Municipal fire services need a tracked firefighting water cannon robot for tunnels, depots and warehouses where a crew can't safely hold a hose line. One operator drives it by radio, with a single hose in tow, and aims the water from a distance. The services buy by open tender. Their own workshops must be able to repair it, and its couplings must fit the stock they hold. About 200 are wanted each year.

The robot travels in a vehicle bay and passes ordinary doorways. If power fails, it must hold its aim and still be aimable by hand. A dead robot must come out on one line with its brakes locked. The fire pump limits the pressure to 1.0 MPa and shuts the water off.

Fixed interfaces: 65 mm hose on a G2 1/2 inlet thread; DN65 PN16 flange under the monitor; 2.5 inch NH thread for the nozzle.

| Need | Target or limit |
|---|---|
| Size without hose | 1,450 long, 850 wide, 1,150 mm high |
| Mass | 300 kg at most |
| Water | 40 L/s at 0.8 MPa; proof test 1.5 MPa |
| Throw as a jet | at least 50 m |
| Spray pattern | jet to fog of 100° or wider |
| Aim | at least 50° to each side; 35° to 65° up |
| Standing firm, level ground | 1.3 times the tipping moment at 0.8 MPa; no tipping at 1.0 MPa |
| Speed | at least 1.0 m/s with a hose pull of 1.0 kN |
| Obstacles | 120 mm kerb; 20° ramp without hose |
| Kit on the deck | 80 kg |
| Running time | 1 hour |
| Surroundings | -20 to 60 °C, IP65 |
| Self-cooling spray | at least 8 L/min |
| Production cost | €15,000 at most |

## Design

**What the jet does to a small robot**

At 0.8 MPa water leaves at about 40 m/s, so 40 L/s pushes back with 40 × 40 = 1,600 N. That load sets the layout more than driving does.

I take 250 kg, with the centre of mass 353 mm ahead of the rear road wheels and the tilt axis 730 mm up.

- Holding moment: 2,450 × 0.353 = 865 N m.
- Jet at 30°: 1,386 × 0.730 − 800 × 0.545 = 576 N m, a margin of 1.5.
- Level jet: 1,600 × 0.730 = 1,168 N m. It tips.

Limit switches therefore keep the jet between 30° and 75°. Solid stops stand about a degree beyond, where the margin is still 1.4. At 60° to the side, the margin over the track's edge is about 1.6. Holding position needs grip of 1,386/3,250 = 0.43; that wet floors give it isn't shown, and must be measured before release.

**Steel low down, water in the middle**

| Choice | Taken | Rejected, and why |
|---|---|---|
| Hull and cover | Folded, welded steel, about 60 kg | Aluminium of equal thickness saves 40 kg, but the margin falls to about 1.25 |
| Track motors | Lengthwise, with right-angle reducers | A motor across the hull is 204 long with brake and encoder; wall to feed pipe is 160 |
| Nozzle | Brought back to the centreline by a return bend | Straight off the tilt swivel it stands 236 off centre: 1,386 × 0.236 = 327 N m on the pan drive |
| Road wheels | Sprung swing arms | Rigid axles cost less, but pass every kerb drop straight to bearings and monitor |

The inlet is at the rear and the feed pipe runs to the monitor at x 610. The 30 kg battery fits ahead of it, on the floor, where its weight also resists tipping.

**Tracks that pull a charged hose**

Nine sprocket pins at 66 pitch give 594 mm a turn. At 3,000/25 = 120 rpm that is 1.19 m/s.

| Case, with 80 kg on deck | Force | Per sprocket | Available |
|---|---|---|---|
| 1.0 kN hose pull, 8 % rolling drag | 1.26 kN | 59 N m | 75 N m rated |
| 20° ramp | 1.35 kN | 64 N m | 75 N m rated |

The 1 kW motors give 3.2 × 25 × 0.94 = 75 N m, with a 190 N m peak inside the reducer's 200. Peak pull and track tension load the output shaft with about 3.3 kN. Two 6007 bearings carry it, the outer one with 3.3 × 86/42 = 6.8 kN against about 10 kN static, so it stays off the reducer. The 4 N m motor brakes hold 2 × 100/0.0945 = 2.1 kN, above the recoil. This also sets the 2.2 kN load on a tow eye, which is rated 3.3 kN.

The track rises at 35° in front. A 120 mm kerb meets its straight part, which reaches 163, and there the bow lies at least 47 behind the tread. The dampers' 23 mm stroke gives 34 to 37 mm of wheel lift. End springs start at 1.0 kN because the end wheels also bear track pull. A spring-loaded idler takes up slack from lifted wheels.

**One swivel, used twice**

The bore is 65, so water runs at 12 m/s. A 50 bore would take it to 20 m/s and nearly triple the bend losses.

Pan and tilt share one swivel: a stainless spindle in two 75 mm bearings, with two O-rings against the water. Thrust is 0.8 × π/4 × 75² = 3.5 kN. At the tilt, recoil adds 1.6 × 142/37.5 = 6.1 kN across the main bearing, which is rated 19 kN. The jet's line crosses both axes, so recoil adds no aiming torque. Even if all 5 kg of the tilting part hung at the nozzle's tip, it would need only 5 × 9.81 × 0.21 = 10 N m. The motor gives 1.8 × 60 × 0.42 = 45 N m; the rest is for seal friction, to be tested.

A spur gear would need a brake. The single-start worm has a lead angle of 4.3° and holds by friction, and a handwheel on its free end aims without power. Pan reaches 60° each way.

The riser is welded to a bridge across the hull's rim. Recoil puts about 430 N m into it, or 430/0.15/2 = 1.4 kN on each outer M8 screw.

The monitor's flange is flat, with an O-ring in its face. A spigot would centre it, but needs a mating flange bored 75, so a plain stock flange wouldn't take it. Four M16 bolts hold the joint. The jet's line crosses the pan axis 215 above it, so recoil puts 1,386 × 0.215 = 298 N m into it, or 298/0.145 = 2.1 kN on one bolt. Water inside the 120 mm groove adds 0.8 × π/4 × 120²/4 = 2.3 kN. Tightened to 80 N m, each bolt grips with about 80/(0.2 × 0.016) = 25 kN. At a friction of 0.1 that also holds (4 × 25 − 9) × 0.1 = 9 kN sideways, against 1.4 kN of recoil.

**From jet to fog**

Water leaves through a 1,150 mm² ring gap between a rounded mouth and a conical baffle. Three vanes upstream straighten it for throw. A sleeve slides 18 mm forward to gather the fog into a jet. It is pushed 54 off its axis on bands 40 apart, so it would jam at a friction of 40/(2 × 54) = 0.37; PTFE has about 0.1.

A valve on the loop feeds a 10 L/min sprinkler over the robot.

**Making 200 a year**

Moulds and casting patterns would have to be paid off over few robots, so I use cut sheet, bar and tube. The cost limit also favours one axle and bearing size for all twelve wheel stations, and one swivel housing made 400 times.

| Pieces | Material | Process and what it asks |
|---|---|---|
| Hull, cover | S235 | Laser, folding, welding, powder coat; open folds |
| Side plates | S355 | Laser; flat, with windows |
| Swing arms | S235 | Laser-cut cheeks, turned hubs; bored after welding |
| Wheels, rollers | 6061-T6 | Turned, dished and drilled |
| Axles, output shafts | 42CrMo4 | Turned from both ends |
| Sprockets and pins | C45 | Laser and turning |
| Pipes, flanges, spindles | 304 | Sawn or turned, welded; swivel seal seats and the monitor's flange face finished afterwards |
| Swivel housings | 6061-T6 | Milled from block, from five sides |
| Worm and wheel | 304, CuSn12 | Turned; throated wheel bought |
| Nozzle body, baffle, sleeve | 6061-T6 | Turned, hard anodised |
| Suspension springs | Spring steel | Coiled; end-wheel springs also ground and peened |
| Hatches | Phenolic laminate | Cut from sheet |

Tracks, motors, reducers, dampers, pipe bends, bearings, valve and actuator are bought.

**Power and wiring**

The 48 V, 60 Ah battery holds 2,880 Wh; at 2,200 W that is 1.3 hours. A 100 A fuse sits on its positive post, followed by an isolator, a contactor and two motor drivers. A 24 V converter feeds controls and monitor. The monitor's harness leaves the deck, loops freely for the pan and enters a junction box, from which each device has its own lead. The stop button opens the contactor and cuts the aiming motors' supply. Without power the brakes close.

**Building and mending it**

Hull, cover and waterway are welded and finished first. Drives go in, then each track frame is bolted on as a unit. Track and sprocket slide on together with the idler drawn back, and the outer wheel discs follow. Feed pipe, electronics and battery go in from above, then the cover and the complete monitor.

In service, the hatches reach the isolator and the cover's screws. Track tension is set with a spanner through a side-plate window.

**Check against the brief**

| Target | Verdict |
|---|---|
| Size | Met: 1,298 × 730 × 1,023 mm, idlers forward, within 1,450 × 850 × 1,150 |
| Mass | About 250 kg estimated; to be weighed |
| 40 L/s | Missed as a jet by estimate: 37; fog 42. The stem must be at least 0.5 longer, which opens the gap 8 %: 37 × 1.08 = 40 at best, so a flow test has to settle its length. To be tested |
| 1.5 MPa proof | To be tested |
| Throw, fog angle | Estimated 60 m and 117°; to be tested |
| Aim | Met: 60° each way, 30° to 75°, against 50° and 35° to 65° |
| Standing firm | Calculated at the lower stop: 1.4 at 0.8 MPa, 1.15 at 1.0; depends on weighed mass and balance, to be tested |
| Speed with hose | 1.19 m/s at rated torque; to be tested |
| Ramp | Torque suffices; grip to be tested |
| Kerb | To be tested |
| Deck load | To be tested |
| One hour | 1.3 h by calculation at room temperature; at -20 °C to be tested. There it needs 2,200/2,880 = 76 % of the capacity, more than cold LiFePO4 cells usually give, so the pack must get a heater or more capacity; the model has neither yet |
| -20 to 60 °C, IP65 | To be tested; cold shortens running time. The heat of motors and drivers in the closed hull at 60 °C has to be worked out against the battery's limit |
| Cooling spray | 10 L/min intended; to be tested |
| Power failure | The worm holds the aim and handwheels turn it; to be tested |
| Radio control | 2.4 GHz receiver, aerial on the deck; range in tunnels to be tested |
| Workshop repair | Drives, track frames and monitor unscrew as units; to be tried in a service's workshop |
| Recovery on one line | Calculated 2.1 kN against the brakes, before gear and rolling losses, on an eye rated 3.3 kN; to be tested |
| Interfaces | Met: both threads, G2 1/2 at 75.18 × 2.309 and NH at 77.9 × 3.387, and a flat DN65 PN16 flange, four holes on 145, that fits a plain stock one. Whether the inlet's quick coupling fits the services' hoses is still to be asked |
| 200 a year | Served by processes without moulds or casting patterns; the hours per robot aren't worked out yet |
| Cost | Not costed: parts must be priced and hours added up against €15,000 before release; folded steel, repeated swivels and shared axles serve it |

Weak spots and limits:

- There is no relief valve on board. The robot would tip at about 1.15 MPa, so the pump's relief valve must guard against surges. The buyer has yet to confirm that it does; if not, the feed pipe needs its own.
- A slope cuts the margin. The controller bars risky aims, but after an emergency stop the worm keeps the last one, even if the pressure then rises. The controller therefore also bars any aim that would tip the robot at 1.0 MPa, however low the pressure is at the time. On the level that costs no aim, as the lower stop still has 1.15 there; for slopes it needs the weighed balance.
- The jet can't go below about 30°; the brief asks for 35°.
- The jet at 30° uses about 17 of the rear dampers' 23 mm and pitches the hull about 3°, by estimate. Whether they reach their bump stops at 1.0 MPa must be calculated.

To the buyer: the model that follows still has the short nozzle stem, and a battery with neither heater nor added capacity for the cold. I won't release it until the stem has the length that the flow test settles, the battery is changed, and grip and cost are known.

design.py (build123d, millimetres) builds the pieces and their assembly, and ends with product, the parts list, where each made piece names the folder of its shop programs. Its other words: bodies: what moves as one, the first standing still; joins: how the copies of a body hold; joints: a tree, each at 0 in the pose drawn; flexible: thin and springy; stops: copies that meet at the end of a range; loops: pins that close a linkage; couples: gears, screws, belts and cables; rolls: how it runs on the floor; springs: their two ends; cables: drawn only; order: each copy with the way it comes from, and how far; show: about six seconds of the product at work; along: threaded on before the wire is fixed; prop: only held or worked on; carries: the load of its use; yearly: how many are made in a year; spec: the ratings, loads, sizes and flows of such a product; drives: what moves each axis; tools: tool points with their payload. Part 1 of 4:

FILE: design.py
"""Tracked firefighting robot with an electric fire monitor. x forward from the rear wall, y to the left, z up from the floor."""
import math
from collections import defaultdict

from build123d import *


# Hull and cover
LENGTH, HALF = 1190, 200
FLOOR_Z, FLOOR_T, SIDE_T = 110, 3, 5
RIM_Z, RIM_T, RIM_HALF, RIM_END = 331, 8, 155, 30
RIM_SCREW_Y = 168
HULL_LINE = [(0, RIM_Z - RIM_T), (0, 158), (70, FLOOR_Z), (1000, FLOOR_Z), (LENGTH, 290), (LENGTH, RIM_Z - RIM_T)]  # the bow lies 47 and more behind the tread of the climbing ramp
INSIDE_Z = FLOOR_Z + FLOOR_T
COVER_T, COVER_R, COVER_Z, CREASE_Z, STEP_Z, DECK_Z = 2, 4, 336, 400, 418, 445
COVER_SIDE = [(182, COVER_Z), (HALF, COVER_Z), (HALF, CREASE_Z), (186, STEP_Z), (160, STEP_Z), (140, DECK_Z)]
COVER_LINE = COVER_SIDE + [(-y, z) for y, z in reversed(COVER_SIDE)]
NOSE_LINE = [(LENGTH - COVER_T, STEP_Z), (1166, STEP_Z), (1122, DECK_Z)]
HATCH_X, HATCH_L, HATCH_W, HATCH_CORNER, HATCH_T, HATCH_LAP = (283, 890), 262, 208, 46, 4, 22
HATCH_SCREWS = [(121, 0), (0, 94), (-121, 0), (0, -94)]
HATCH_GAP = 2  # 3 mm of foam, squeezed down to the collars of the nuts
BAR_X, BAR_T, BATTERY_PAD_T, BATTERY_PAD_Y = (192, 800, 962), 10, 12, 70
RIB_LINE, RIB_T, RIB_SCREW_Y, SILL_W = [(-25, 30), (-25, 0), (25, 0), (25, 30)], 3, 54, 16
CLIP_DROP, CLIP_TAB_T = 14, 5
CLIP_W, CLIP_T, CLIP_LINER, CLIP_LEGS, CLIP_REACH = 12, 0.8, 1.5, 1.8, {10: 13, 7: 12, 4: 11}  # reach: from the cable to the screw, by cable
GROMMET_HOLE, HARNESS_AT, BEACON_LEAD_AT, BLANK_Y, BLANK_Z = 25, (460, 10), (93, -55), 175, 358
BEACON_X, DECK_HOLE, DECK_SQUEEZE = 85, 198, 3
AERIAL_AT, KEY_SWITCH_AT, DRAIN_X = (136, 100), (110, 368), 110  # behind the beacon, on the cover's left side, in the floor
PANEL_Y, PANEL_Z, PANEL_W, PANEL_H, PANEL_T, PANEL_SCREWS = -78, 386, 72, 80, 1.5, (60, 68)
METER_Z, METER_HOLE, STOP_Z = 14, (42, 26), -20
EYE_Y, EYE_Z, TOW_PLATE_T, SOCKET_Y, SOCKET_Z = 165, 247, 12, -122, 243

# Running gear
TRACK_Y, TRACK_W, TRACK_PITCH, CARCASS, TREAD = 285, 150, 66, 13, 8
LUG_H, LUG_BASE, LUG_TOP, LUG_IN, LUG_OUT = 18, 37, 25, 10, 37
SPROCKET, SPROCKET_D, SPROCKET_T, PINS, PIN_R, PIN_D, PIN_L, PIN_PHASE = (102, 197), 180, 10, 9, 78, 14, 26, 24
HUB_SCREW_R, PIN_FLATS = 31, 12
PIN_SCREW_L, PIN_SCREW_THREAD, PIN_HEAD_H, PIN_KEY = 50, 22, 5, 5  # M8 to DIN 7984
PITCH_R = PINS * TRACK_PITCH / math.tau
ROLLER, ROLLER_D = (518, 283), 102
IDLER, IDLER_D, IDLER_HUB_D = (1098, 248), 166, 70
IDLER_GIVE, IDLER_TAKE_UP, IDLER_SLOT = 3, 20, (-32, 24)  # it floats: 20 forward takes up the 36 of slack that four lifted wheels make
WHEEL_D, WHEEL_W, WHEEL_IN, DISH = 130, 25, 40, 6
WHEEL_Z = TREAD + CARCASS + WHEEL_D / 2
# outside, dish, boss, number of holes, their diameter, their circle's radius
ROAD_DISC, IDLER_DISC, ROLLER_DISC = (WHEEL_D, 112, 44, 6, 17, 37), (IDLER_D, 118, 50, 6, 22, 41), (ROLLER_D, 91, 48, 8, 9, 37)
HUB_D, HUB_HALF, AXLE_HALF = 50, 36, 80
PLATE_T, PLATE_IN, PILOT_D, PILOT_HOLE, PILOT_L = 5, 25, 13.9, 14.2, 4
STAYS = [(548, 250), (1040, 280)]  # behind roller and idler
PIVOTS = [(325, 146), (559, 146), (793, 146), (1001, 156)]
ARM_L, ARM_EYE, CHEEK_T, CHEEK_IN, ARM_BOSS_D, ARM_BOSS_HALF, BUSH_D = 124, 76, 6, 11, 34, 23.2, 23
DAMPER_LENGTHS, DAMPER_LEANS, DAMPER_STROKE = (142, 120, 120, 120), (95, 107, 107, 120), 23  # the front station shares the middle ones' damper; the rear one's is 22 longer
SPRING = {"wire": 5.5, "outer": 42, "active_coils": 5, "free_length": 84, "fitted_length": 72, "ends": "closed"}
# The first and last wheel also bear the track's pull: their springs start at 1.0 kN. They are of chrome-silicon wire, shot-peened and preset, which bears 980 MPa of shear.
CORNER_SPRING = {**SPRING, "wire": 6.5, "outer": 45, "free_length": 88, "ends": "closed and ground"}  # 63 N/mm; 2.4 kN and 870 MPa at the bump stop
# The rear one bears the recoil too: 80 N/mm; the jet at 30 degrees takes 17 of its stroke, at 670 MPa
REAR_CORNER_SPRING = {**CORNER_SPRING, "wire": 7, "active_coils": 5.5, "free_length": 95, "fitted_length": 82}
STATION_SPRINGS = [("Rear corner spring", REAR_CORNER_SPRING), ("Suspension spring", SPRING), ("Suspension spring", SPRING), ("Corner spring", CORNER_SPRING)]
TOP_SEAT = 16  # from the upper eye to the spring
TENSION_SPRING = {"wire": 6, "outer": 44, "active_coils": 8, "free_length": 140, "fitted_length": 100, "ends": "closed"}  # 650 N in the track, 320 N with the idler right forward
ANCHOR_X, ANCHOR_T, ANCHOR_TAB = 896, 12, 20
# The tension spring's seat, measured forward from the face that the spring bears on
SEAT_T, SEAT_THREAD, SEAT_TAIL_D, SEAT_END, SEAT_FLATS, SEAT_FLATS_L, TENSION_ROD_L = 6, 26, 24, -180, 22, 26, 300
CIRCLIP_T, CIRCLIP_GROOVE = 1.2, 22.9  # DIN 471, for a shaft of 24
CIRCLIP_Z = -TENSION_SPRING["fitted_length"] - ANCHOR_T - IDLER_TAKE_UP - CIRCLIP_T
BOSS_L = TRACK_Y - PLATE_IN - PLATE_T - HALF

# Track drive, measured outward from the hull's side
DRIVE_SCREW_R, DRIVE_PILOT, DRIVE_FLANGE = 50, 74, 12
FACE_GROOVE = (113, 120, 1.9)  # diameters and depth; its O-ring lies outside the screws, and in the monitor's flange inside the bolts
DRIVE_BEARINGS, DRIVE_SEAL, DRIVE_HUB, DRIVE_END = (-8, 34), 52, 62, 104
DRIVE_KEYS, DRIVE_KEY_L = (-48, 82), 32
END_WASHER_BORE, END_WASHER_D, END_WASHER_T = 11, 34, 6
MOTOR_AXIS, CROWN_Z, MOTOR_X, MOTOR_L, MOTOR_SCREW_R, REDUCTION = -50, -74, 125, 150, 45, 25

# Waterway
PIPE_D, BORE, BEND_R, RETURN_R = 70, 65, 65, 76
INLET_Z, INLET_END, INLET_MOUTH = 217, 20, 32
G_INLET, NH_OUTLET = (75.18, 2.309), (77.9, 3.387)  # diameter and pitch of G2 1/2 and 2.5 inch NH, which seal on flat gaskets
G_THREE_EIGHTHS, G_QUARTER, G_EIGHTH = (16.66, 1.337), (13.16, 1.337), (9.73, 0.907)  # made up with thread sealant
PAN_X, TILT_Z, ELEVATION = 610, 730, 46
TILT_X = PAN_X + 2 * RETURN_R
PAN_RANGE, TILT_RANGE = (-60, 60), (30, 75)
FLANGE_D, FLANGE_T, FLANGE_PCD = 185, 18, 145  # DN65 PN16 to EN 1092-1
BRIDGE_L, BRIDGE_T, BRIDGE_SCREWS = 180, 10, (-75, 0, 75)
PEDESTAL_D, PEDESTAL_COLLAR, PAN_DISC_Z = 76, 82, 527
SENSOR_X, SENSOR_Z = 110, 55  # of the pressure transmitter, above the middle of the feed pipe

# Swivel, the same for pan and tilt, measured along its axis from the limit disc
NECK, SWIVEL_L = 8, 98
DISC_D, DISC_T, LIMIT_R, LIMIT_HOLES = 132, 4, 59, 24
SWITCH_Z = 4.5  # 1 above the solid steel heads of the limit bolts; the switches are sure to 1.6
HOUSING_D, HOUSING_BORE, HOUSING_Z, LIP_Z, HOUSING_TOP = 104, 95.02, 12, 24, 80  # the bore is H7
LOBE, LOBE_R, SWIVEL_FLANGE_T, SWIVEL_SPIGOT = 41, 8.5, 8, 94.97  # the spigot is g7
SWIVEL_BEARINGS, MAIN_BEARING_W = (24, 64), 15
DUST_RING_Z, WATER_RINGS, WEEP_Z, NOSE_END = 18, (81, 88), 84.5, 92
GROOVE_W = 3.4  # for O-rings of 2.5
MODULE, TEETH, FACE, WORM_OFFSET, WORM_Z = 1.5, 60, 14, 55, 50
WORM_D = 2 * WORM_OFFSET - MODULE * TEETH
LEAD = math.pi * MODULE
LEAD_ANGLE = math.degrees(math.atan(MODULE / WORM_D))
WORM_HALF, WORM_ROOT_GAP, WHEEL_OUTSIDE, WORM_SHIM = 14, 1, 94.4, 0.5
BOX_W, BOX_HALF, WORM_BEARING, CAP_SCREW_R, RING_SCREW_R = 46, 50, 37, 18, 46.6
ADAPTER_END, AIM_MOTOR_L, AIM_SCREW_R, COUPLING_Z, HANDWHEEL_Z, SET_SCREW_TURN = 72, 188, 35, 56, 70, 135
AIM_RPM = {"pan": 240, "tilt": 100}

# Nozzle, measured along the jet from the tilt axis
OUTLET_END, GAUGE_TAP = 108, 75
NH_NIPPLE, NH_DEPTH = 25.4, 23.8  # length of the nipple, and depth of the coupling to its gasket, to NFPA 1963
OUTLET_COLLAR, NUT_MOUTH = OUTLET_END - NH_NIPPLE, OUTLET_END - 0.5 - NH_DEPTH
NUT_RING_Z, NUT_END, NUT_SPANNER_Z = 113.5, 120.5, 94
NUT_GROOVE_Z, RELEASE_D, RELEASE_HOLES = NUT_RING_Z + 0.5, 2.5, 6
SHAPER_Z, SHAPER_T, BODY_END, BAFFLE_Z, BAFFLE_FACE = 110.5, 20, 204, 199, 212
MOUTH_R, BAFFLE_D, BAFFLE_HUB_D, BAFFLE_EDGE, BAFFLE_CONE = 6, 64, 24, 206.5, 150
SLEEVE_Z, TIP, SLEEVE_STROKE, SLEEVE_RING_Z, FOG_CONE = 134, 210, 18, 200, 5.5
BARREL_D, BAND_ZS, BAND_ROOT, BAND_W, BAND_T = 79.4, (155, 195), 76.8, 4, 1.5
ACTUATOR_R, FOOT_Z, FOOT_FLAT, FOOT_Y, SHOE_Z, SHOE_FLAT = 65, 127.5, 41, 21, 165, 51.5
PEG_D, PEG_L = 8, 6  # the spacer on the sleeve that the actuator's eye drives

# Sprinkler, measured from the middle of the loop's pipe
SPRINKLER_Y, SPRINKLER_LEAN, VALVE_Z, VALVE_L, SPRAY_HEAD_Z, SPRAY_HEAD_L = -133, 13, 48, 64, 196, 102
SPRAY_PIPE_L = SPRAY_HEAD_Z - VALVE_Z - VALVE_L
SPRAY_SHOULDER = SPRAY_PIPE_L - 9  # leaves thread for the lock nut under the head
SWIRL_Z, SWIRL_L, SWIRL_CORE, SWIRL_ANGLE = 76, 6, 2.5, 45  # in the head
JUNCTION, JUNCTION_SIZE, JUNCTION_SCREW_Y, JUNCTION_SCREW_Z, GLAND_YS = (537, 25, 673), (50, 110, 60), 15, 12, (-26, 0, 26)
BUNDLE_X, BUNDLE_Y, BUNDLE_Z, BUNDLE_D, TIE_XS = (645, 790), -176, 648, 10.8, (672, 752)  # the four leads that run under the loop to the tilt swivel and the nozzle

# Electrics
BATTERY_X, BATTERY_SIZE = 845, (280, 290, 210)  # two rows of eight prismatic cells, and the BMS
MAIN_LEAD_D, MAIN_LEAD_Y, MAIN_CLIP_X = 10, 100, 78  # 16 mm2 in a braided sleeve, clipped at both edges of the bridge, outside the gussets
MAIN_LEAD_Z = RIM_Z + BRIDGE_T + CLIP_T + CLIP_LINER + MAIN_LEAD_D / 2
TRAY_X, TRAY_Z, TRAY_T, TRAY_SCREW_X = (215, 480), 264, 4, (240, 455)
TRAY_LINE = [(-178, RIM_Z), (-151, RIM_Z), (-151, TRAY_Z), (151, TRAY_Z), (151, RIM_Z), (178, RIM_Z)]
TRAY_TOP = TRAY_Z + TRAY_T
# middle, turn, distance between the two screws
ON_TRAY = {"Converter": ((280, -98), 0, 88), "Receiver": ((240, -20), 90, 62), "Isolator": ((362, -22), 0, 70), "Contactor": ((395, -105), 0, 76),
           "Negative bar": ((440, 85), 90, 90), "Branch fuse box": ((288, -18), 90, 72)}
DRIVER_AT, DRIVER_SIZE, DRIVER_SCREWS, PAD_T = (555, 92), (170, 96, 42), (158, 76), 8
BOARD_AT, BOARD_SIZE, BOARD_SCREWS, BOARD_LIFT = (305, 78), (150, 100, 1.6), (140, 90), 10
BOARD_PLUGS = {"supply": (-55, -39), "beacon": (-36, -39), "stop": (-20, -39), "contactor": (-4, -39), "receiver": (16, -39), "right": (36, -39), "left": (54, -39), "monitor": (-25, 38),
               "pressure": (-66, 10)}

BONDED_SEALS = {4: (4.5, 7, 1), 8: (8.7, 14, 1), 16: (16.7, 24, 1.5)}  # bore, outside and thickness, by thread
PITCH = {3: 0.5, 4: 0.7, 5: 0.8, 6: 1, 8: 1.25, 10: 1.5, 12: 1.75, 16: 2}
UP = (Align.CENTER, Align.CENTER, Align.MIN)
DOWN = (Align.CENTER, Align.CENTER, Align.MAX)


def polar(radius, angle, centre=(0, 0)):
    return centre[0] + radius * math.cos(math.radians(angle)), centre[1] + radius * math.sin(math.radians(angle))


def bearing_of(a, b):
    """The angle of the line from a to b."""
    return math.degrees(math.atan2(b[1] - a[1], b[0] - a[0]))


ARM_DROOPS = [math.degrees(math.asin((z - WHEEL_Z) / ARM_L)) for _, z in PIVOTS]
WHEELS = [polar(-ARM_L, droop, pivot) for pivot, droop in zip(PIVOTS, ARM_DROOPS)]
LOWER_EYES = [polar(-ARM_EYE, droop, pivot) for pivot, droop in zip(PIVOTS, ARM_DROOPS)]
UPPER_EYES = [polar(length, lean, eye) for length, lean, eye in zip(DAMPER_LENGTHS, DAMPER_LEANS, LOWER_EYES)]


# ---------------------------------------------------------------- sketches and features that many pieces share
def outline(*corners, radius=0):
    """A polygon through (x, y) or (x, y, radius of that corner)."""
    if sum(a[0] * b[1] - b[0] * a[1] for a, b in zip(corners, corners[1:] + corners[:1])) < 0:
        corners = corners[::-1]
    with BuildSketch() as sketch:
        Polygon(*[c[:2] for c in corners], align=None)
        for corner in corners:
            if r := corner[2] if len(corner) > 2 else radius:
                fillet(sketch.vertices().sort_by_distance(corner[:2])[0], r)
    return sketch.sketch


def section(*corners):
    """The half section of a round piece through (diameter, z); a third number chamfers that corner, or rounds it if negative."""
    points = []
    for before, here, after in zip(corners[-1:] + corners[:-1], corners, corners[1:] + corners[:1]):
        at, edge = Vector(here[0] / 2, here[1]), here[2] if len(here) > 2 else 0
        if edge > 0:
            points += [tuple(at + (Vector(p[0] / 2, p[1]) - at).normalized() * edge)[:2] for p in (before, after)]
        else:
            points.append((at.X, at.Y, -edge))
    return Plane.XZ * outline(*points)


def groove(d, root, z, width=GROOVE_W):
    """The corners of a groove, for a section that runs toward +z."""
    return (d, z - width / 2), (root, z - width / 2), (root, z + width / 2), (d, z + width / 2)


def both_ends(*corners):
    """The corners of one half of a symmetric piece, followed by those of the other half."""
    return (*corners, *[(c[0], -c[1], *c[2:]) for c in reversed(corners)])


def tapped(d, depth):
    """A blind tapped hole down from each current location; the drill goes two pitches deeper."""
    core, floor = d - PITCH[d], depth + 2 * PITCH[d]
    with BuildPart() as hole:
        revolve(section((0, 0), (d, 0), (d, -depth), (core, -depth), (core, -floor), (0, -floor - 0.3 * core)), Axis.Z)
    add(hole.part, mode=Mode.SUBTRACT)


def tube(bore, outside, length):
    with BuildPart() as part:
        Cylinder(outside / 2, length, align=UP)
        Hole(bore / 2)
    return part.part


def legs(line, t, r):
    """Start and end of each flat of a sheet that is folded along line, and the angle of the bend after it. The metal lies left of the line; the inside radius is r."""
    points = [Vector(*p) for p in line]
    ways = [(b - a).normalized() for a, b in zip(points, points[1:])]
    turns = [0, *[math.atan2(a.cross(b).Z, a.dot(b)) for a, b in zip(ways, ways[1:])], 0]
    backs = [(r + t if turn > 0 else r) * math.tan(abs(turn) / 2) for turn in turns]
    return [(points[k] + way * backs[k], points[k + 1] - way * backs[k + 1], math.degrees(turns[k + 1])) for k, way in enumerate(ways)]


def folded(plane, line, t, span, r=None):
    """A sheet folded along line in plane. span(point) gives how far it reaches along the bends at a point of its inner face. The inside radius is r, or else t."""
    r = r or t
    flats = [(a, b, turn, (b - a).normalized().rotate(Axis.Z, 90)) for a, b, turn in legs(line, t, r)]
    with BuildPart() as sheet:
        for k, (a, b, turn, inward) in enumerate(flats):
            (a0, a1), (b0, b1) = span(a + inward * t), span(b + inward * t)
            extrude(Face(Wire.make_polygon([a + (0, 0, a0), b + (0, 0, b0), b + (0, 0, b1), a + (0, 0, a1)])), t, dir=inward)
            if turn:
                c0, c1 = span(flats[k + 1][0] + flats[k + 1][3] * t)
                low, high = b + (0, 0, max(b0, c0)), b + (0, 0, min(b1, c1))
                axis = Axis(b + inward * (r + t if turn > 0 else -r), (0, 0, turn))
                revolve(Face(Wire.make_polygon([low, high, high + inward * t, low + inward * t])), axis, abs(turn))
    return sheet.part.transform_shape(plane.reverse_transform)


def ring_gasket(outer, inner, t):
    with BuildPart() as gasket:
        extrude(outer, t)
        extrude(inner, t, mode=Mode.SUBTRACT)
    return gasket.part


def oblong(x0, x1, half, radius=0):
    return outline((x0, -half), (x1, -half), (x1, half), (x0, half), radius=radius)


# ---------------------------------------------------------------- hull
RIM_SCREW_X = (*BAR_X, *TRAY_SCREW_X, *[PAN_X + x for x in BRIDGE_SCREWS])


def make_hull_floor():
    with BuildPart() as floor:
        add(folded(Plane.XZ, HULL_LINE, FLOOR_T, lambda p: (SIDE_T - HALF, HALF - SIDE_T)))
        with BuildSketch(Plane.YZ):
            with Locations((0, INLET_Z)):
                Circle(38)
            with Locations((EYE_Y, EYE_Z), (-EYE_Y, EYE_Z)):
                Circle(6.5)
            with Locations((SOCKET_Y, SOCKET_Z)):
                Circle(10.75)
        extrude(amount=FLOOR_T, mode=Mode.SUBTRACT)
        with Locations((DRAIN_X, 0, FLOOR_Z)):
            Cylinder(6.15, FLOOR_T, align=UP, mode=Mode.SUBTRACT)
    return floor.part


def make_hull_side():
    with BuildPart() as side:
        extrude(outline(HULL_LINE[0], *[(*p, 2 * FLOOR_T) for p in HULL_LINE[1:-1]], HULL_LINE[-1]), SIDE_T)
        with Locations(*PIVOTS, *UPPER_EYES):
            Hole(10.1)
        with Locations(SPROCKET):
            Hole(DRIVE_PILOT / 2 + 0.2)
            with PolarLocations(DRIVE_SCREW_R, 6):
                Hole(4.5)
    return side.part


def make_hull_rim():
    with BuildPart() as rim:
        extrude(oblong(0, LENGTH, HALF, 2), RIM_T)
        extrude(oblong(RIM_END, LENGTH - RIM_END, RIM_HALF, 8), RIM_T, mode=Mode.SUBTRACT)
        with Locations(*[(x, y) for x in RIM_SCREW_X for y in (-RIM_SCREW_Y, RIM_SCREW_Y)]):
            Hole(4)  # M8
    return rim.part


def make_hull_boss():
    """Faced, counterbored and tapped on the welded hull; the counterbore takes the pilot of a pivot sleeve."""
    with BuildPart() as boss:
        revolve(section((0, -SIDE_T), (19.8, -SIDE_T, 0.5), (19.8, 0), (28, 0), (28, BOSS_L, 0.5), (0, BOSS_L)), Axis.Z)
        with Locations((0, 0, BOSS_L)):
            tapped(10, 24)
            Cylinder(PILOT_HOLE / 2, PILOT_L + 0.5, align=DOWN, mode=Mode.SUBTRACT)
    return boss.part


def make_tow_plate():
    """Takes a tow eye's thread, and leads its pull into the hull's side and rim"""
    with BuildPart() as plate:
        extrude(oblong(-23, HALF - SIDE_T - EYE_Y, RIM_Z - RIM_T - EYE_Z, 6), TOW_PLATE_T)
        Hole(6)  # M12
    return plate.part


def make_battery_frame():
    """Locates the battery on the floor"""
    x, y = BATTERY_SIZE[0] / 2 + 1, BATTERY_SIZE[1] / 2 + 1
    with BuildPart() as frame:
        extrude(oblong(-x - 8, x + 8, y + 8, 10), PAD_T)
        extrude(oblong(-x, x, y, 5), PAD_T, mode=Mode.SUBTRACT)
    return frame.part


def make_driver_pad():
    """Carries a motor driver and leads its heat into the floor"""
    with BuildPart() as pad:
        extrude(oblong(-DRIVER_SIZE[0] / 2 - 3, DRIVER_SIZE[0] / 2 + 3, DRIVER_SIZE[1] / 2, 5), PAD_T)
        with GridLocations(*DRIVER_SCREWS, 2, 2):
            Hole(2.5)  # M5
    return pad.part


def make_cross_bar():
    """Lies across the rim; holds the battery down and takes a rib of the cover"""
    with BuildPart() as bar:
        extrude(oblong(-18, 18, RIM_SCREW_Y + 11, 4), BAR_T)
        with GridLocations(0, 2 * RIM_SCREW_Y, 1, 2):
            Hole(4.5)
        with GridLocations(0, 2 * RIB_SCREW_Y, 1, 2):
            Hole(4)  # M8
        Hole(2.5)  # M5, for a cable clip
    return bar.part


def make_battery_pad():
    with BuildPart() as pad:
        extrude(oblong(-16, 16, 25, 3), BATTERY_PAD_T)
    return pad.part


def make_electronics_tray():
    with BuildPart() as tray:
        add(folded(Plane.YZ, TRAY_LINE, TRAY_T, lambda p: TRAY_X))
        with Locations(*[(x, y, RIM_Z) for x in TRAY_SCREW_X for y in (-RIM_SCREW_Y, RIM_SCREW_Y)]):
            Hole(5)
        with Locations(*[(*polar(side * apart / 2, turn, at), TRAY_Z) for at, turn, apart in ON_TRAY.values() for side in (-1, 1)]):
            Hole(2)  # M4
        with Locations((*BOARD_AT, TRAY_Z)), GridLocations(*BOARD_SCREWS, 2, 2):
            Hole(1.5)  # M3
    return tray.part


# ---------------------------------------------------------------- cover
def inner_face(low, high, z):
    """Where the inner face of the cover's slope from low to high lies at height z."""
    rise = math.atan2(high[1] - low[1], low[0] - high[0])
    return low[0] - (z - low[1]) / math.tan(rise) - COVER_T / math.sin(rise)


def hatch_outline(inset=0):
    x, y, corner = HATCH_L / 2 - inset, HATCH_W / 2 - inset, HATCH_CORNER - 0.6 * inset
    return outline((x, corner - y), (x, y - corner), (x - corner, y), (corner - x, y), (-x, y - corner), (-x, corner - y), (corner - x, -y), (x - corner, -y), radius=20)


def make_cover():
    def span(p):
        return COVER_T, LENGTH - COVER_T if p.Y < STEP_Z - COVER_T + 0.1 else inner_face(*NOSE_LINE[1:], p.Y) - 0.5

    with BuildPart() as cover:
        add(folded(Plane.YZ, COVER_LINE, COVER_T, span, COVER_R))
        with BuildSketch(Plane.XY.offset(DECK_Z)):
            with Locations(*[(x, 0) for x in HATCH_X]):
                add(hatch_outline(HATCH_LAP))
                with Locations(*HATCH_SCREWS):
                    Circle(4.15)
            with Locations((PAN_X, 0)):
                Circle(DECK_HOLE / 2)
            with Locations(HARNESS_AT, BEACON_LEAD_AT):
                Circle(GROMMET_HOLE / 2)
            with Locations(AERIAL_AT):
                Circle(6.15)
        extrude(amount=-COVER_T, mode=Mode.SUBTRACT)
        with BuildSketch(Plane.XZ.offset(-HALF)), Locations(KEY_SWITCH_AT):
            Circle(9.65)
            Rectangle(16.3, 20, mode=Mode.INTERSECT)
        extrude(amount=COVER_T, mode=Mode.SUBTRACT)
    return cover.part


def make_cover_nose():
    def span(p):
        half = COVER_SIDE[4][0] + COVER_R / 2 - 0.2 if p.Y < STEP_Z - COVER_T + 0.1 else inner_face(*COVER_SIDE[4:], p.Y) - 0.1
        return -half, half

    with BuildPart() as nose:
        add(folded(Plane.XZ, NOSE_LINE, COVER_T, span))
    return nose.part


def make_cover_front():
    side = [(*p, COVER_R + COVER_T) for p in COVER_SIDE[1:4]]
    with BuildPart() as front:
        extrude(outline(*side, *[(-y, z, r) for y, z, r in reversed(side)]), COVER_T)
    return front.part


def make_cover_rear():
    side = [(*p, COVER_R + convex * COVER_T) for p, convex in zip(COVER_SIDE[1:], (1, 1, 1, 0, 1))]
    with BuildPart() as rear:
        extrude(outline(*side, *[(-y, z, r) for y, z, r in reversed(side)]), COVER_T)
        with Locations((BLANK_Y, BLANK_Z), (-BLANK_Y, BLANK_Z)):
            Hole(GROMMET_HOLE / 2)
        with Locations((PANEL_Y, PANEL_Z)):
            panel_openings(5.4, 0)  # for clinch nuts M4
    return rear.part


def panel_openings(screw_hole, for_catches):
    with GridLocations(*PANEL_SCREWS, 2, 2):
        Hole(screw_hole / 2)
    with Locations((0, STOP_Z)):
        Hole(8.15)
    with Locations((0, METER_Z)):
        Box(METER_HOLE[0] + for_catches, METER_HOLE[1], 10, mode=Mode.SUBTRACT)


def make_rear_panel():
    with BuildPart() as panel:
        extrude(oblong(-PANEL_W / 2, PANEL_W / 2, PANEL_H / 2, 5), PANEL_T)
        panel_openings(4.5, 2)
    return panel.part


def make_cover_rib():
    """Joins the cover's sides. Screwed down on a cross bar through a hatch, it squeezes the gasket from 8 to 5"""
    half = HALF - COVER_T - 0.15
    with BuildPart() as rib:
        add(folded(Plane.XZ, RIB_LINE, RIB_T, lambda p: (-half, half)))
        with GridLocations(0, 2 * RIB_SCREW_Y, 1, 2):
            Hole(5)
        with GridLocations(0, 2 * RIM_SCREW_Y, 1, 2):
            Hole(8.5)
    return rib.part


def make_cover_sill():
    """Carries the cover's sealing face across its ends"""
    with BuildPart() as sill:
        extrude(oblong(0, SILL_W, COVER_SIDE[0][0]), COVER_T)
    return sill.part


def make_clip_tab():
    """Hangs under the deck beside a grommet, for the clip that takes the cable's pull"""
    with BuildPart() as tab:
        extrude(outline((-8, -8, 3), (20, -8, 3), (20, CLIP_DROP), (6, CLIP_DROP), (-8, 6, 3)), CLIP_TAB_T)
        Hole(2.5)  # M5
    return tab.part


def make_cover_gasket():
    return ring_gasket(oblong(0, LENGTH, HALF, 2), oblong(14, LENGTH - 14, HALF - 16, 4), 8)


def make_hatch():
    with BuildPart() as hatch:
        extrude(hatch_outline(), HATCH_T)
        with Locations(*HATCH_SCREWS):
            Hole(3.3)
    return hatch.part


def make_hatch_nut():
    """Blind, and welded in all round; the hatch is clamped on its collar, outside the gasket"""
    with BuildPart() as nut:
        revolve(section((0, -13), (8, -13, 0.5), (8, 0), (11, 0), (11, HATCH_GAP), (0, HATCH_GAP)), Axis.Z)
        with Locations((0, 0, HATCH_GAP)):
            tapped(5, 10)
    return nut.part


def make_hatch_gasket():
    return ring_gasket(hatch_outline(HATCH_LAP - 6), hatch_outline(HATCH_LAP), 3)


def make_deck_seal():
    """Grips the edge of the deck's opening. Its sponge is squeezed from 9.5 to 6.5 by the flange, which may stand 2 off centre."""
    bore, under = FLANGE_D - 2 * DECK_SQUEEZE, -COVER_T - 7
    with BuildPart() as seal:
        revolve(section((bore, under, -2), (DECK_HOLE + 6, under, -2), *groove(DECK_HOLE + 6, DECK_HOLE, -COVER_T / 2, COVER_T)[:3], (DECK_HOLE + 11, 0), (DECK_HOLE + 11, 3, -2),
                        (FLANGE_D + 6, 3, -2), (bore, -3, -2)), Axis.Z)
    return seal.part


# ---------------------------------------------------------------- running gear
TRACK_WHEELS = [(SPROCKET, SPROCKET_D / 2), (WHEELS[0], WHEEL_D / 2), (WHEELS[3], WHEEL_D / 2), (IDLER, IDLER_D / 2), (ROLLER, ROLLER_D / 2)]


def track_line(lift):
    """The track's way round its wheels, lift outside its inner face. It starts at the sprocket, midway between two pins."""
    wheels = TRACK_WHEELS + TRACK_WHEELS[:1]
    leaves = [bearing_of(a, b) - math.degrees(math.acos((ra - rb) / math.dist(a, b))) for (a, ra), (b, rb) in zip(wheels, wheels[1:])]
    start = PIN_PHASE + 180
    arcs = [[polar(r + lift, enter + (leave - enter) % 360 * part, centre) for part in (0, 0.5, 1)] for (centre, r), enter, leave in zip(wheels, [start] + leaves, leaves + [start])]
    edges = [Edge.make_three_point_arc(*arcs[0])]
    for before, arc in zip(arcs, arcs[1:]):
        edges += [Edge.make_line(before[2], arc[0]), Edge.make_three_point_arc(*arc)]
    return Wire(edges)


CORD_LIFT = PITCH_R - SPROCKET_D / 2
TRACK_LINKS = round(track_line(CORD_LIFT).length / TRACK_PITCH)


def make_track():
    # One pitch: x along the track, y inward from its inner face, z across.
    edge, crown = TRACK_W / 2 - 1, -CARCASS - TREAD
    with BuildPart() as link:
        lug = outline((-LUG_BASE / 2, -1), (LUG_BASE / 2, -1), (LUG_TOP / 2, LUG_H, 4), (-LUG_TOP / 2, LUG_H, 4))  # steep flanks that a pin cannot climb, round tips to let it in
        for z in (LUG_IN, -LUG_OUT):
            extrude(Plane.XY.offset(z) * lug, LUG_OUT - LUG_IN)
        extrude(Plane.YZ * outline((2 - CARCASS, -edge), (2 - CARCASS, edge), (-CARCASS - 2, edge), (crown, edge - 22), (crown, 22 - edge), (-CARCASS - 2, -edge)), 6, both=True)
    with BuildPart() as studs:
        for z, long, wide in ((-42, 18, 20), (0, 26, 16), (42, 18, 20)):
            extrude(Plane.XY.offset(z) * outline((-long / 2 - 3, 2 - CARCASS), (long / 2 + 3, 2 - CARCASS), (long / 2 - 3, crown), (3 - long / 2, crown)), wide / 2, both=True)
    cord = track_line(CORD_LIFT)
    places = [Plane(cord @ (k / 2 / TRACK_LINKS), cord % (k / 2 / TRACK_LINKS), (0, 0, 1)).location * Pos(0, CORD_LIFT) for k in range(2 * TRACK_LINKS)]
    with BuildPart() as track:
        extrude(Face(track_line(CARCASS), [track_line(0)]), TRACK_W / 2, both=True)
        with Locations(*places[::2]):
            add(link.part)
        with Locations(*places[1::2]):
            add(studs.part)
    return track.part


PLATE_WINDOWS = [
    [(270, 247), (314, 247), (303, 210), (287, 210)],
    [(376, 239), (426, 239), (441, 209), (441, 187), (354, 187), (354, 220)],
    [(418, 180), (490, 180), (490, 163), (418, 163)],
    [(485, 226), (547, 226), (547, 197), (472, 197)],
    [(591, 213), (640, 213), (662, 164), (571, 164)],
    [(697, 251), (760, 251), (760, 227), (740, 187)],
    [(790, 283), (876, 283), (876, 234), (790, 234)],
    [(712, 177), (782, 177), (767, 158), (702, 158)],
    [(915, 269), (960, 269), (960, 246), (915, 246)],
    [(975, 270), (1028, 270), (1028, 250), (975, 250)],
    [(982, 240), (1028, 240), (1028, 222), (990, 222)],
    [(926, 213), (954, 213), (976, 166), (902, 166)],
]


def make_side_plate():
    """Each arch clears the wheel's hub and, by its long front flank, the damper's lower screw at full lift.
    The nose is a shoe along the climbing ramp, flush with the front arm: the drive lugs slide over it when a kerb presses the track in by 22."""
    keel, arch = 127, 156
    arches = [[(x - 74, keel, 10), (x - 44, arch, 16), (x + 10, arch, 30), (x + 78, keel, 20)] for x in (round(x) for x, _ in WHEELS[1:])]
    with BuildPart() as plate:
        with BuildSketch():
            add(outline((218, 266, 14), (314, keel, 18), *[p for a in arches for p in a], (1000, keel, 40), (1040, 155, 30), (1040, 208, 10), (1156, 208, 38), (1156, 288, 38),
                        (1030, 294, 10), (1020, 286, 10), (976, 286, 10), (966, 294, 10), (730, 294, 10), (690, 266, 10)))
            with Locations(ROLLER):
                Circle(HUB_D / 2 + 6)
                Circle(HUB_D / 2 + 0.1, mode=Mode.SUBTRACT)
            with Locations((IDLER[0] + sum(IDLER_SLOT) / 2, IDLER[1])):
                SlotCenterToCenter(IDLER_SLOT[1] - IDLER_SLOT[0], HUB_D + 0.4, mode=Mode.SUBTRACT)
            for window in PLATE_WINDOWS:
                add(outline(*window, radius=5), mode=Mode.SUBTRACT)
            with Locations((ANCHOR_X + ANCHOR_T / 2, IDLER[1])):
                Rectangle(ANCHOR_T + 0.3, ANCHOR_TAB + 0.3, mode=Mode.SUBTRACT)
        extrude(amount=PLATE_T)
        with Locations(*PIVOTS, *UPPER_EYES, (886, 176)):
            Hole(PILOT_HOLE / 2)
        with Locations(*STAYS):
            Hole(4.5)
    return plate.part


def plate_spacer(d, inner_pilot=PILOT_L):
    """Clamped between the side plates, with a pilot in each."""
    near, far = -PLATE_IN - PILOT_L, PLATE_IN + inner_pilot
    with BuildPart() as spacer:
        revolve(section((11, near), (PILOT_D, near, 0.5), *both_ends((PILOT_D, -PLATE_IN), (d, -PLATE_IN, 0.3)), (PILOT_D, far, 0.5), (11, far)), Axis.Z)
    return spacer.part


def make_pivot_sleeve():
    """Its long pilot passes through the inner plate and locates the track frame in a hull boss"""
    return plate_spacer(19.94, PLATE_T + PILOT_L)


def make_plate_stay():
    """Screwed between the side plates, so that the track frame is one unit off the hull"""
    with BuildPart() as stay:
        revolve(section(*both_ends((0, -PLATE_IN), (16, -PLATE_IN, 0.5))), Axis.Z)
        with Locations(Pos(0, 0, PLATE_IN), Rot(180, 0, 0) * Pos(0, 0, PLATE_IN)):
            tapped(8, 14)
    return stay.part


def make_damper_pin():
    return plate_spacer(17.92)


def make_arm_cheek():
    with BuildPart() as cheek:
        with BuildSketch() as shape:
            Circle(ARM_BOSS_D / 2 + 6)
            with Locations((-ARM_L, 0)):
                Circle(HUB_D / 2 + 6)
            Rectangle(ARM_L, 28, align=(Align.MAX, Align.CENTER))
            fillet([v for v in shape.vertices() if abs(abs(v.Y) - 14) < 0.01], 6)
        extrude(amount=CHEEK_T)
        Hole(ARM_BOSS_D / 2 + 0.15)
        with Locations((-ARM_L, 0)):
            Hole(HUB_D / 2 + 0.15)
        with Locations((-ARM_EYE, 0)):
            Hole(5.15)
    return cheek.part


def make_arm_boss():
    with BuildPart() as boss:
        revolve(section(*both_ends((BUSH_D, -ARM_BOSS_HALF, 0.5), (ARM_BOSS_D, -ARM_BOSS_HALF, 0.5))), Axis.Z)
    return boss.part


HUB_SEAT, HUB_SEAT_L = 41.99, 12.2  # seat M7 of a 6004 bearing
HUB_BORE = ((36, HUB_SEAT_L - HUB_HALF), (HUB_SEAT, HUB_SEAT_L - HUB_HALF), (HUB_SEAT, -HUB_HALF, 0.5))


def make_wheel_hub():
    with BuildPart() as hub:
        revolve(section(*both_ends(*HUB_BORE, (HUB_D, -HUB_HALF, 0.5))), Axis.Z)
    return hub.part


def carrier_section(d, shoulder):
    return section(*both_ends(*HUB_BORE, (HUB_D - 0.1, -HUB_HALF, 0.5), (HUB_D - 0.1, -shoulder), (d, -shoulder, 0.5)))


def make_roller_hub():
    with BuildPart() as hub:
        revolve(carrier_section(60, PLATE_IN), Axis.Z)
    return hub.part


def make_idler_hub():
    with BuildPart() as hub:
        revolve(carrier_section(IDLER_HUB_D, PLATE_IN - 0.3), Axis.Z)
        with Locations(Plane.YZ):
            Cylinder(8, 40, align=DOWN, mode=Mode.SUBTRACT)  # M16, for the tension rod
    return hub.part


AXLE_SOCKET, AXLE_SOCKET_L = 6, 7


def make_axle():
    """A hexagon key in either end holds it while the lock nut at that end is turned."""
    face = WHEEL_IN + WHEEL_W - 1
    with BuildPart() as axle:
        revolve(section(*both_ends((0, -AXLE_HALF), (12, -AXLE_HALF, 1.2), (12, -face - 1), (9.6, -face - 1), (9.6, 2 - face), (15.96, 2 - face, 0.5), (15.96, 0.5 - HUB_HALF),
                                   (20.01, 0.5 - HUB_HALF, 0.5), (20.01, 12 - HUB_HALF), (24, 12 - HUB_HALF, 0.3))), Axis.Z)  # bearing seats k6
        floor = AXLE_HALF - AXLE_SOCKET_L - 2
        for end in (Plane.XY, Plane.YX):
            revolve(end * section((0, floor - 0.3 * AXLE_SOCKET), (AXLE_SOCKET, floor), (AXLE_SOCKET, floor + 2), (0, floor + 2)), Axis.Z, mode=Mode.SUBTRACT)
        for z in (-AXLE_HALF, AXLE_HALF - AXLE_SOCKET_L):
            extrude(Plane.XY.offset(z) * hexagon(AXLE_SOCKET + 0.1), AXLE_SOCKET_L, mode=Mode.SUBTRACT)
    return axle.part


def wheel_disc(d, dish, boss, holes, hole, circle):
    """One disc of a twin wheel, dished on both sides. Its collar bears on the bearing's inner ring."""
    collar = HUB_HALF - WHEEL_IN
    with BuildPart() as disc:
        revolve(section((16, collar, 0.5), (26, collar, 0.3), (26, 0), (boss, 0), (boss, DISH, -3), (dish, DISH, -3), (dish, 0), (d, 0, 2), (d, WHEEL_W, 2), (dish, WHEEL_W),
                        (dish, WHEEL_W - DISH, -3), (boss, WHEEL_W - DISH, -3), (boss, WHEEL_W), (16, WHEEL_W, 0.5)), Axis.Z)
        with PolarLocations(circle, holes):
            Hole(hole / 2)
    return disc.part


def make_road_wheel():
    return wheel_disc(*ROAD_DISC)


def make_idler_wheel():
    return wheel_disc(*IDLER_DISC)


def make_return_roller():
    return wheel_disc(*ROLLER_DISC)


def make_tension_anchor():
    with BuildPart() as anchor:
        with BuildSketch():
            RectangleRounded(2 * PLATE_IN - 0.2, 44, 2)
            Rectangle(2 * (PLATE_IN + PLATE_T), ANCHOR_TAB)
        extrude(amount=ANCHOR_T)
        Hole(SEAT_TAIL_D / 2 + 0.25)
    return anchor.part


def make_tension_spring_seat():
    """The track's adjuster: a long nut on the tension rod, whose tail passes through the anchor to a hexagon in the side plate's large window.
    Run forward 20, its circlip meets the anchor and cages the spring; further turns draw the idler back by up to 25, which is 45 of slack.
    In reverse and in braking its shoulder stops on the anchor, and holds the idler solidly against the top run"""
    neck, thread_end = IDLER_GIVE - TENSION_SPRING["fitted_length"], SEAT_T - SEAT_THREAD
    with BuildPart() as seat:
        revolve(section((17, SEAT_END), (SEAT_TAIL_D, SEAT_END, 0.8), *groove(SEAT_TAIL_D, CIRCLIP_GROOVE, CIRCLIP_Z + CIRCLIP_T / 2, CIRCLIP_T + 0.1), (SEAT_TAIL_D, neck), (30, neck, 0.5),
                        (30, 0), (44, 0, 0.5), (44, SEAT_T, 0.5), (16, SEAT_T), (16, thread_end), (17, thread_end)), Axis.Z)  # M16, greased
        with BuildSketch(Plane.XY.offset(SEAT_END)):
            Circle(SEAT_TAIL_D)
            RegularPolygon(SEAT_FLATS / 2, 6, major_radius=False, mode=Mode.SUBTRACT)
        extrude(amount=SEAT_FLATS_L, mode=Mode.SUBTRACT)
    return seat.part


def coil(spring):
    return tube(spring["outer"] - 2 * spring["wire"], spring["outer"], spring["fitted_length"])


def make_suspension_spring():
    return coil(SPRING)


def make_corner_spring():
    return coil(CORNER_SPRING)


def make_rear_corner_spring():
    return coil(REAR_CORNER_SPRING)


def make_tension_spring():
    return coil(TENSION_SPRING)


PISTON_TOP, PISTON_H, DAMPER_END = 54, 6, 46  # below the upper eye, with the damper right out


def make_damper_body(length):
    """From the lower eye up along z; the outside is threaded for the spring's collar."""
    top, seat = length - PISTON_TOP, length - TOP_SEAT - SPRING["fitted_length"]
    floor = top - PISTON_H - DAMPER_STROKE
    with BuildPart() as body:
        revolve(section((0, 6), (16, 6), (16, 21), (28, 24), (28, seat + 16), (26, seat + 17), (26, length - DAMPER_END, 1), (10.1, length - DAMPER_END), (10.1, top), (20, top),
                        (20, floor), (0, floor)), Axis.Z)
        with Locations(Plane.XZ):
            Cylinder(9, 2 * CHEEK_IN - 1)
            Hole(5.05)
    return body.part


def make_damper_rod():
    """From the upper eye down, with the spring's upper seat and the piston."""
    with BuildPart() as rod:
        revolve(section((0, -PISTON_TOP - PISTON_H), (19.9, -PISTON_TOP - PISTON_H), (19.9, -PISTON_TOP), (10, -PISTON_TOP), (10, -TOP_SEAT - 2), (30, -TOP_SEAT - 2),
                        (30, -TOP_SEAT), (43, -TOP_SEAT), (43, 3 - TOP_SEAT), (20, -10), (0, -10)), Axis.Z)
        with Locations(Plane.XZ):
            Cylinder(14, 18)
            Cylinder(11, 2 * PLATE_IN - 0.6)
            Hole(9)
    return rod.part


def make_damper_collar():
    with BuildPart() as collar:
        revolve(section((28, -4), (36, -4), (43, -2), (43, 0), (30.5, 0), (30.5, 3), (28, 3)), Axis.Z)
    return collar.part


def make_pivot_bush():
    with BuildPart() as bush:
        revolve(section((20, -15), (BUSH_D, -15, 0.4), (BUSH_D, 0), (30, 0), (30, 1.5), (20, 1.5)), Axis.Z)
    return bush.part


# ---------------------------------------------------------------- track drive
def keyseat(x, z, length, width):
    """A keyseat to DIN 6885 along z, with its floor at x."""
    with BuildSketch(Plane.YZ.offset(x)) as seat, Locations((0, z)):
        SlotOverall(length, width, rotation=90)
    extrude(seat.sketch, 10, mode=Mode.SUBTRACT)


def make_sprocket_disc():
    with BuildPart() as disc:
        Cylinder(SPROCKET_D / 2, SPROCKET_T, align=UP)
        Hole(23.15)
        with PolarLocations(HUB_SCREW_R, 6):
            Hole(3)  # M6
        with PolarLocations(PIN_R, PINS):
            Hole(4.2)
    return disc.part


def make_sprocket_hub():
    flange = TRACK_Y - HALF + SPROCKET_T / 2
    with BuildPart() as hub:
        revolve(section((30, DRIVE_HUB, 0.5), (46, DRIVE_HUB, 1), (46, flange), (104, flange, 0.5), (104, DRIVE_END, 3), (30, DRIVE_END, 0.5)), Axis.Z)
        with Locations((0, 0, DRIVE_END)):
            with PolarLocations(HUB_SCREW_R, 6):
                CounterBoreHole(3.3, 5.5, 7)
            Box(18.3, 8, DRIVE_END, align=(Align.MIN, Align.CENTER, Align.MAX), mode=Mode.SUBTRACT)  # keyway to DIN 6885
    return hub.part


def pin_sleeve(bore):
    with BuildPart() as sleeve:
        revolve(section((bore, 0), (PIN_D, 0, 0.3), (PIN_D, PIN_L, 0.3), (bore, PIN_L)), Axis.Z)
    return sleeve.part


def make_outer_drive_pin():
    return pin_sleeve(8.4)


def make_inner_drive_pin():
    with BuildPart() as pin:
        add(pin_sleeve(8))  # M8
        with Locations((0, 0, PIN_L)), GridLocations(0, PIN_FLATS + 8, 1, 2):
            Box(PIN_D, 8, PIN_FLATS / 2, align=DOWN, mode=Mode.SUBTRACT)  # for a spanner
    return pin.part


def make_output_shaft():
    inner, outer = DRIVE_BEARINGS
    seat = 35.01  # k6, for the 6007 bearings
    with BuildPart() as shaft:
        revolve(section((0, -72), (29.97, -72, 1), (29.97, inner - 1), (seat, inner - 1, 0.5), (seat, inner + 14), (41, inner + 14, 0.5), (41, outer, 0.5), (seat, outer),
                        (seat, DRIVE_HUB, 1), (29.97, DRIVE_HUB), (29.97, DRIVE_END - 1, 1), (0, DRIVE_END - 1)), Axis.Z)
        for z in DRIVE_KEYS:
            keyseat(11, z, DRIVE_KEY_L, 8)
        with Locations((0, 0, DRIVE_END - 1)):
            tapped(10, 24)
    return shaft.part


def make_large_washer():
    """It spans the bore of the sprocket's hub, and clamps the hub against the shaft's shoulder."""
    with BuildPart() as washer:
        revolve(section((END_WASHER_BORE, 0), (END_WASHER_D, 0), (END_WASHER_D, END_WASHER_T, 0.5), (END_WASHER_BORE, END_WASHER_T)), Axis.Z)
    return washer.part


def make_output_housing():
    inner, shoulder, end = DRIVE_BEARINGS[0], DRIVE_BEARINGS[1] + 14, DRIVE_HUB - 2
    seat = 62.02  # H7: the standing outer rings slide in with retaining compound, and lie between the shoulder and the reducer's face
    small, large, deep = FACE_GROOVE
    with BuildPart() as housing:
        revolve(section((seat, inner, 1), (DRIVE_PILOT - 0.05, inner, 1), (DRIVE_PILOT - 0.05, 0), (small, 0), (small, deep), (large, deep), (large, 0), (128, 0, 0.5),
                        (128, DRIVE_FLANGE, 1), (80, DRIVE_FLANGE, -2.5), (80, end, 3), (52, end, 0.5), (52, shoulder), (seat, shoulder)), Axis.Z)
        with PolarLocations(DRIVE_SCREW_R, 6):
            Hole(4.25)
    return housing.part


def make_reducer_case():
    """Right-angle gearbox: the hollow output lies along z, the motor's flange faces +x."""
    along = Plane((0, 0, MOTOR_AXIS), (0, 1, 0), (1, 0, 0))
    with BuildPart() as case:
        extrude(Plane.XY.offset(-SIDE_T) * oblong(-58, 62, 58, 22), 2 * (MOTOR_AXIS + SIDE_T))
        with Locations(along):
            Cylinder(38, MOTOR_X, align=UP)
        extrude(along.offset(MOTOR_X) * oblong(-40, 40, 40, 6), -16)
        with Locations((0, 0, -SIDE_T)):
            Cylinder(DRIVE_PILOT / 2, 3.2, align=DOWN, mode=Mode.SUBTRACT)
            Cylinder(26, 4, align=DOWN, mode=Mode.SUBTRACT)
            Cylinder(22.55, 84, align=DOWN, mode=Mode.SUBTRACT)
            with Locations((0, 0, CROWN_Z + SIDE_T)):
                Cylinder(44.5, 12.1, mode=Mode.SUBTRACT)
            with PolarLocations(DRIVE_SCREW_R, 6):
                tapped(8, 16)
        with Locations(along.offset(MOTOR_X)):
            Cylinder(35, 3.5, align=DOWN, mode=Mode.SUBTRACT)
            Cylinder(17.05, MOTOR_X, align=DOWN, mode=Mode.SUBTRACT)
            with PolarLocations(MOTOR_SCREW_R, 4, 45):
                Cylinder(3, 16, align=DOWN, mode=Mode.SUBTRACT)
    return case.part


def make_reducer_output():
    """Hollow shaft with its crown wheel."""
    with BuildPart() as output:
        revolve(section((30, -88), (45, -88), *groove(45, 88, CROWN_Z, 12), (45, -10), (30, -10)), Axis.Z)
        Box(18.3, 8, 88, align=(Align.MIN, Align.CENTER, Align.MAX), mode=Mode.SUBTRACT)
    return output.part

def make_reducer_input():
    """Pinion shaft with its clamp coupling, measured from the motor's flange."""
    with BuildPart() as shaft:
        revolve(section((0, 23.5 - MOTOR_X), (22, 23.5 - MOTOR_X), (34, 40 - MOTOR_X), (34, -5), (19, -5), (19, -37), (0, -37)), Axis.Z)
    return shaft.part


def make_drive_motor_stator():
    with BuildPart() as motor:
        extrude(oblong(-40, 40, 40, 6), MOTOR_L)
        with Locations((0, 0, 10)), PolarLocations(MOTOR_SCREW_R + 4, 4, 45):
            Cylinder(11, MOTOR_L, align=UP, mode=Mode.SUBTRACT)
        with PolarLocations(MOTOR_SCREW_R, 4, 45):
            Hole(3.3)
        Cylinder(34.97, 3, align=DOWN)
        Hole(9.55)
        with Locations((0, 0, 20)):
            Cylinder(24.5, MOTOR_L - 40, align=UP, mode=Mode.SUBTRACT)
    return motor.part


def make_drive_motor_rotor():
    with BuildPart() as rotor:
        revolve(section((0, -35), (19, -35, 0.5), (19, 20.2), (48, 20.2), (48, MOTOR_L - 20.2), (19, MOTOR_L - 20.2), (19, MOTOR_L + 2), (60, MOTOR_L + 2), (60, MOTOR_L + 8),
                        (12, MOTOR_L + 8), (12, MOTOR_L + 42), (0, MOTOR_L + 42)), Axis.Z)
    return rotor.part


def make_drive_brake():
    with BuildPart() as brake:
        revolve(section((64, 0), (76, 0), (76, 34, 1), (14, 34), (14, 8.3), (64, 8.3)), Axis.Z)
    return brake.part


def make_drive_encoder():
    """The motor's end cap, with the sockets for power and for feedback and brake."""
    with BuildPart() as cap:
        revolve(section((0, 10), (40, 10), (40, 0), (74, 0), (74, 20, -4), (0, 20)), Axis.Z)
        with Locations((0, 0, 20)), GridLocations(0, 36, 1, 2):
            Cylinder(10, 14, align=UP)
    return cap.part


# ---------------------------------------------------------------- feed pipe and pedestal
RISER_TOP = DECK_Z - 2 * FLANGE_T
NOSE_D, RING_ROOT = 74.5, 70.8  # a swivel's turning nose, and its grooves for 70 x 2.5 O-rings in a 75 bore


def make_pipe_bend(radius, angle):
    """Starts at the origin along z and turns toward +x."""
    with BuildPart() as bend:
        with BuildSketch():
            Circle(PIPE_D / 2)
            Circle(BORE / 2, mode=Mode.SUBTRACT)
        revolve(axis=Axis((radius, 0, 0), (0, 1, 0)), revolution_arc=angle)
    return bend.part


def make_inlet_nipple():
    """Passes through the rear wall, which lies from z = -3 to 0; its step limits the gasket's squeeze to 20 %. Thread G2 1/2."""
    d = G_INLET[0]
    with BuildPart() as nipple:
        revolve(section((BORE, -INLET_END), (PIPE_D, -INLET_END), (PIPE_D, -12), (94, -12, 0.5), (94, -FLOOR_T - 1.6, 0.5), (80, -FLOOR_T - 1.6), (80, -FLOOR_T), (72, -FLOOR_T),
                        (72, 1), (d, 1), (d, INLET_MOUTH, 1.6), (BORE, INLET_MOUTH)), Axis.Z)
    return nipple.part


def make_inlet_gasket():
    return tube(81, 94, 2)


def make_inlet_nut():
    with BuildPart() as nut:
        revolve(section((G_INLET[0], 0), (92, 0, 0.5), (92, 12, 2), (G_INLET[0], 12)), Axis.Z)
        with Locations((0, 0, 5)), PolarLocations(42, 4, 45), Locations(Plane.YZ):
            Cylinder(2.5, 5, align=UP, mode=Mode.SUBTRACT)  # for a pin spanner
    return nut.part


def make_inlet_coupling():
    """Robot's half of the 65 mm quick coupling, measured from the rear wall."""
    with BuildPart() as coupling:
        revolve(section((G_INLET[0], 14), (88, 14, 1), (92, 25), (104, 27, -2), (104, 34), (100, 34), (100, 37), (108, 37, -2), (108, 50, -2), (78, 50), (78, 76, 1), (BORE, 76),
                        (BORE, INLET_MOUTH + 2.5), (79, INLET_MOUTH + 2.5), (79, INLET_MOUTH - 1), (G_INLET[0], INLET_MOUTH - 1)), Axis.Z)
    return coupling.part


def make_hose_coupling():
    with BuildPart() as coupling:
        revolve(section((78, 50), (110, 50, -2), (110, 64, -2), (98, 66), (94, 92, -3), (66, 92), (66, 168, 1), (60, 168), (60, 86), (BORE, 76), (78, 76)), Axis.Z)
        with Locations((0, 0, 59.5)):
            Torus(55, 1.8)  # the wire ring that keeps its claws in
        with Locations((0, 0, 62)), PolarLocations(49, 6, 30):
            Box(10, 7, 26, align=UP)
    return coupling.part


def make_hose_binding():
    with BuildPart() as binding:
        revolve(section((72, 0), (82, 0, -2), (82, 9, -2), (77, 10), *groove(77, 81, 39, 4), (77, 68), (81, 69, -2), (81, 77, -2), (72, 77)), Axis.Z)
        with Locations((0, 0, 8)), PolarLocations(38.5, 12):
            Box(3, 4, 62, align=UP)
    return binding.part


def make_feed_pipe():
    with BuildPart() as pipe:
        add(tube(BORE, PIPE_D, PAN_X - BEND_R - INLET_END))
        with Locations(Pos(0, 0, SENSOR_X - INLET_END) * Rot(0, 90, 0)):
            Cylinder(8, PIPE_D, align=UP, mode=Mode.SUBTRACT)
    return pipe.part


def make_sensor_boss():
    """Thread G1/4, for the pressure transmitter"""
    d, core = G_QUARTER[0], 11.8
    with BuildPart() as boss:
        revolve(section((core, 31.5), (15.8, 31.5, 0.3), (15.8, PIPE_D / 2), (24, PIPE_D / 2), (24, SENSOR_Z, 0.5), (d, SENSOR_Z), (d, SENSOR_Z - 15), (core, SENSOR_Z - 15)), Axis.Z)
    return boss.part


def make_riser_pipe():
    return tube(BORE, PIPE_D, RISER_TOP - INLET_Z - BEND_R)


def make_monitor_bridge():
    """Leads recoil and hose pull from the riser into the hull's rim"""
    with BuildPart() as bridge:
        extrude(oblong(-BRIDGE_L / 2, BRIDGE_L / 2, RIM_SCREW_Y + 11, 6), BRIDGE_T)
        Hole(PIPE_D / 2 + 0.2)
        with Locations(*[(x, y) for x in BRIDGE_SCREWS for y in (-RIM_SCREW_Y, RIM_SCREW_Y)]):
            Hole(5)
        with GridLocations(2 * MAIN_CLIP_X, 2 * (MAIN_LEAD_Y + CLIP_REACH[MAIN_LEAD_D]), 2, 2):
            Hole(2.5)  # M5, for the clips of the battery's leads
    return bridge.part


def make_riser_gusset():
    high = RISER_TOP - RIM_Z - BRIDGE_T
    with BuildPart() as gusset:
        extrude(outline((6, 0), (60, 0), (60, 8), (24, high), (6, high), (0, high - 6), (0, 6)), 5)
    return gusset.part


def make_riser_flange():
    with BuildPart() as flange:
        revolve(section((BORE, 0), (FLANGE_D, 0, 1), (FLANGE_D, FLANGE_T, 1), (BORE, FLANGE_T)), Axis.Z)
        with PolarLocations(FLANGE_PCD / 2, 4):
            Hole(8)  # M16
    return flange.part


def make_pedestal_flange():
    """It slides over the pedestal's end and stops on the collar. Once welded in its chamfer, both are faced flush and the groove is cut; its O-ring seals on any flat flange."""
    bore = PEDESTAL_D + 0.15
    small, large, deep = FACE_GROOVE
    with BuildPart() as flange:
        revolve(section((bore, 0, 3), (small, 0), (small, deep), (large, deep), (large, 0), (FLANGE_D, 0, 1), (FLANGE_D, FLANGE_T, 0.5), (bore, FLANGE_T, 0.5)), Axis.Z)
        with PolarLocations(FLANGE_PCD / 2, 4):
            Hole(8.25)  # close, to carry the lips of the bonded seals
    return flange.part


def make_pedestal():
    """From the deck up; its lower end passes through its flange and lies flush with the flange's face."""
    top = PAN_DISC_Z - NECK - DECK_Z
    with BuildPart() as pedestal:
        revolve(section((BORE, -FLANGE_T), (PEDESTAL_D, -FLANGE_T), (PEDESTAL_D, 0),
                        (PEDESTAL_COLLAR, 0), (PEDESTAL_COLLAR, 2), (PEDESTAL_D, 6), (PEDESTAL_D, top, 2.5), (BORE, top)), Axis.Z)
    return pedestal.part
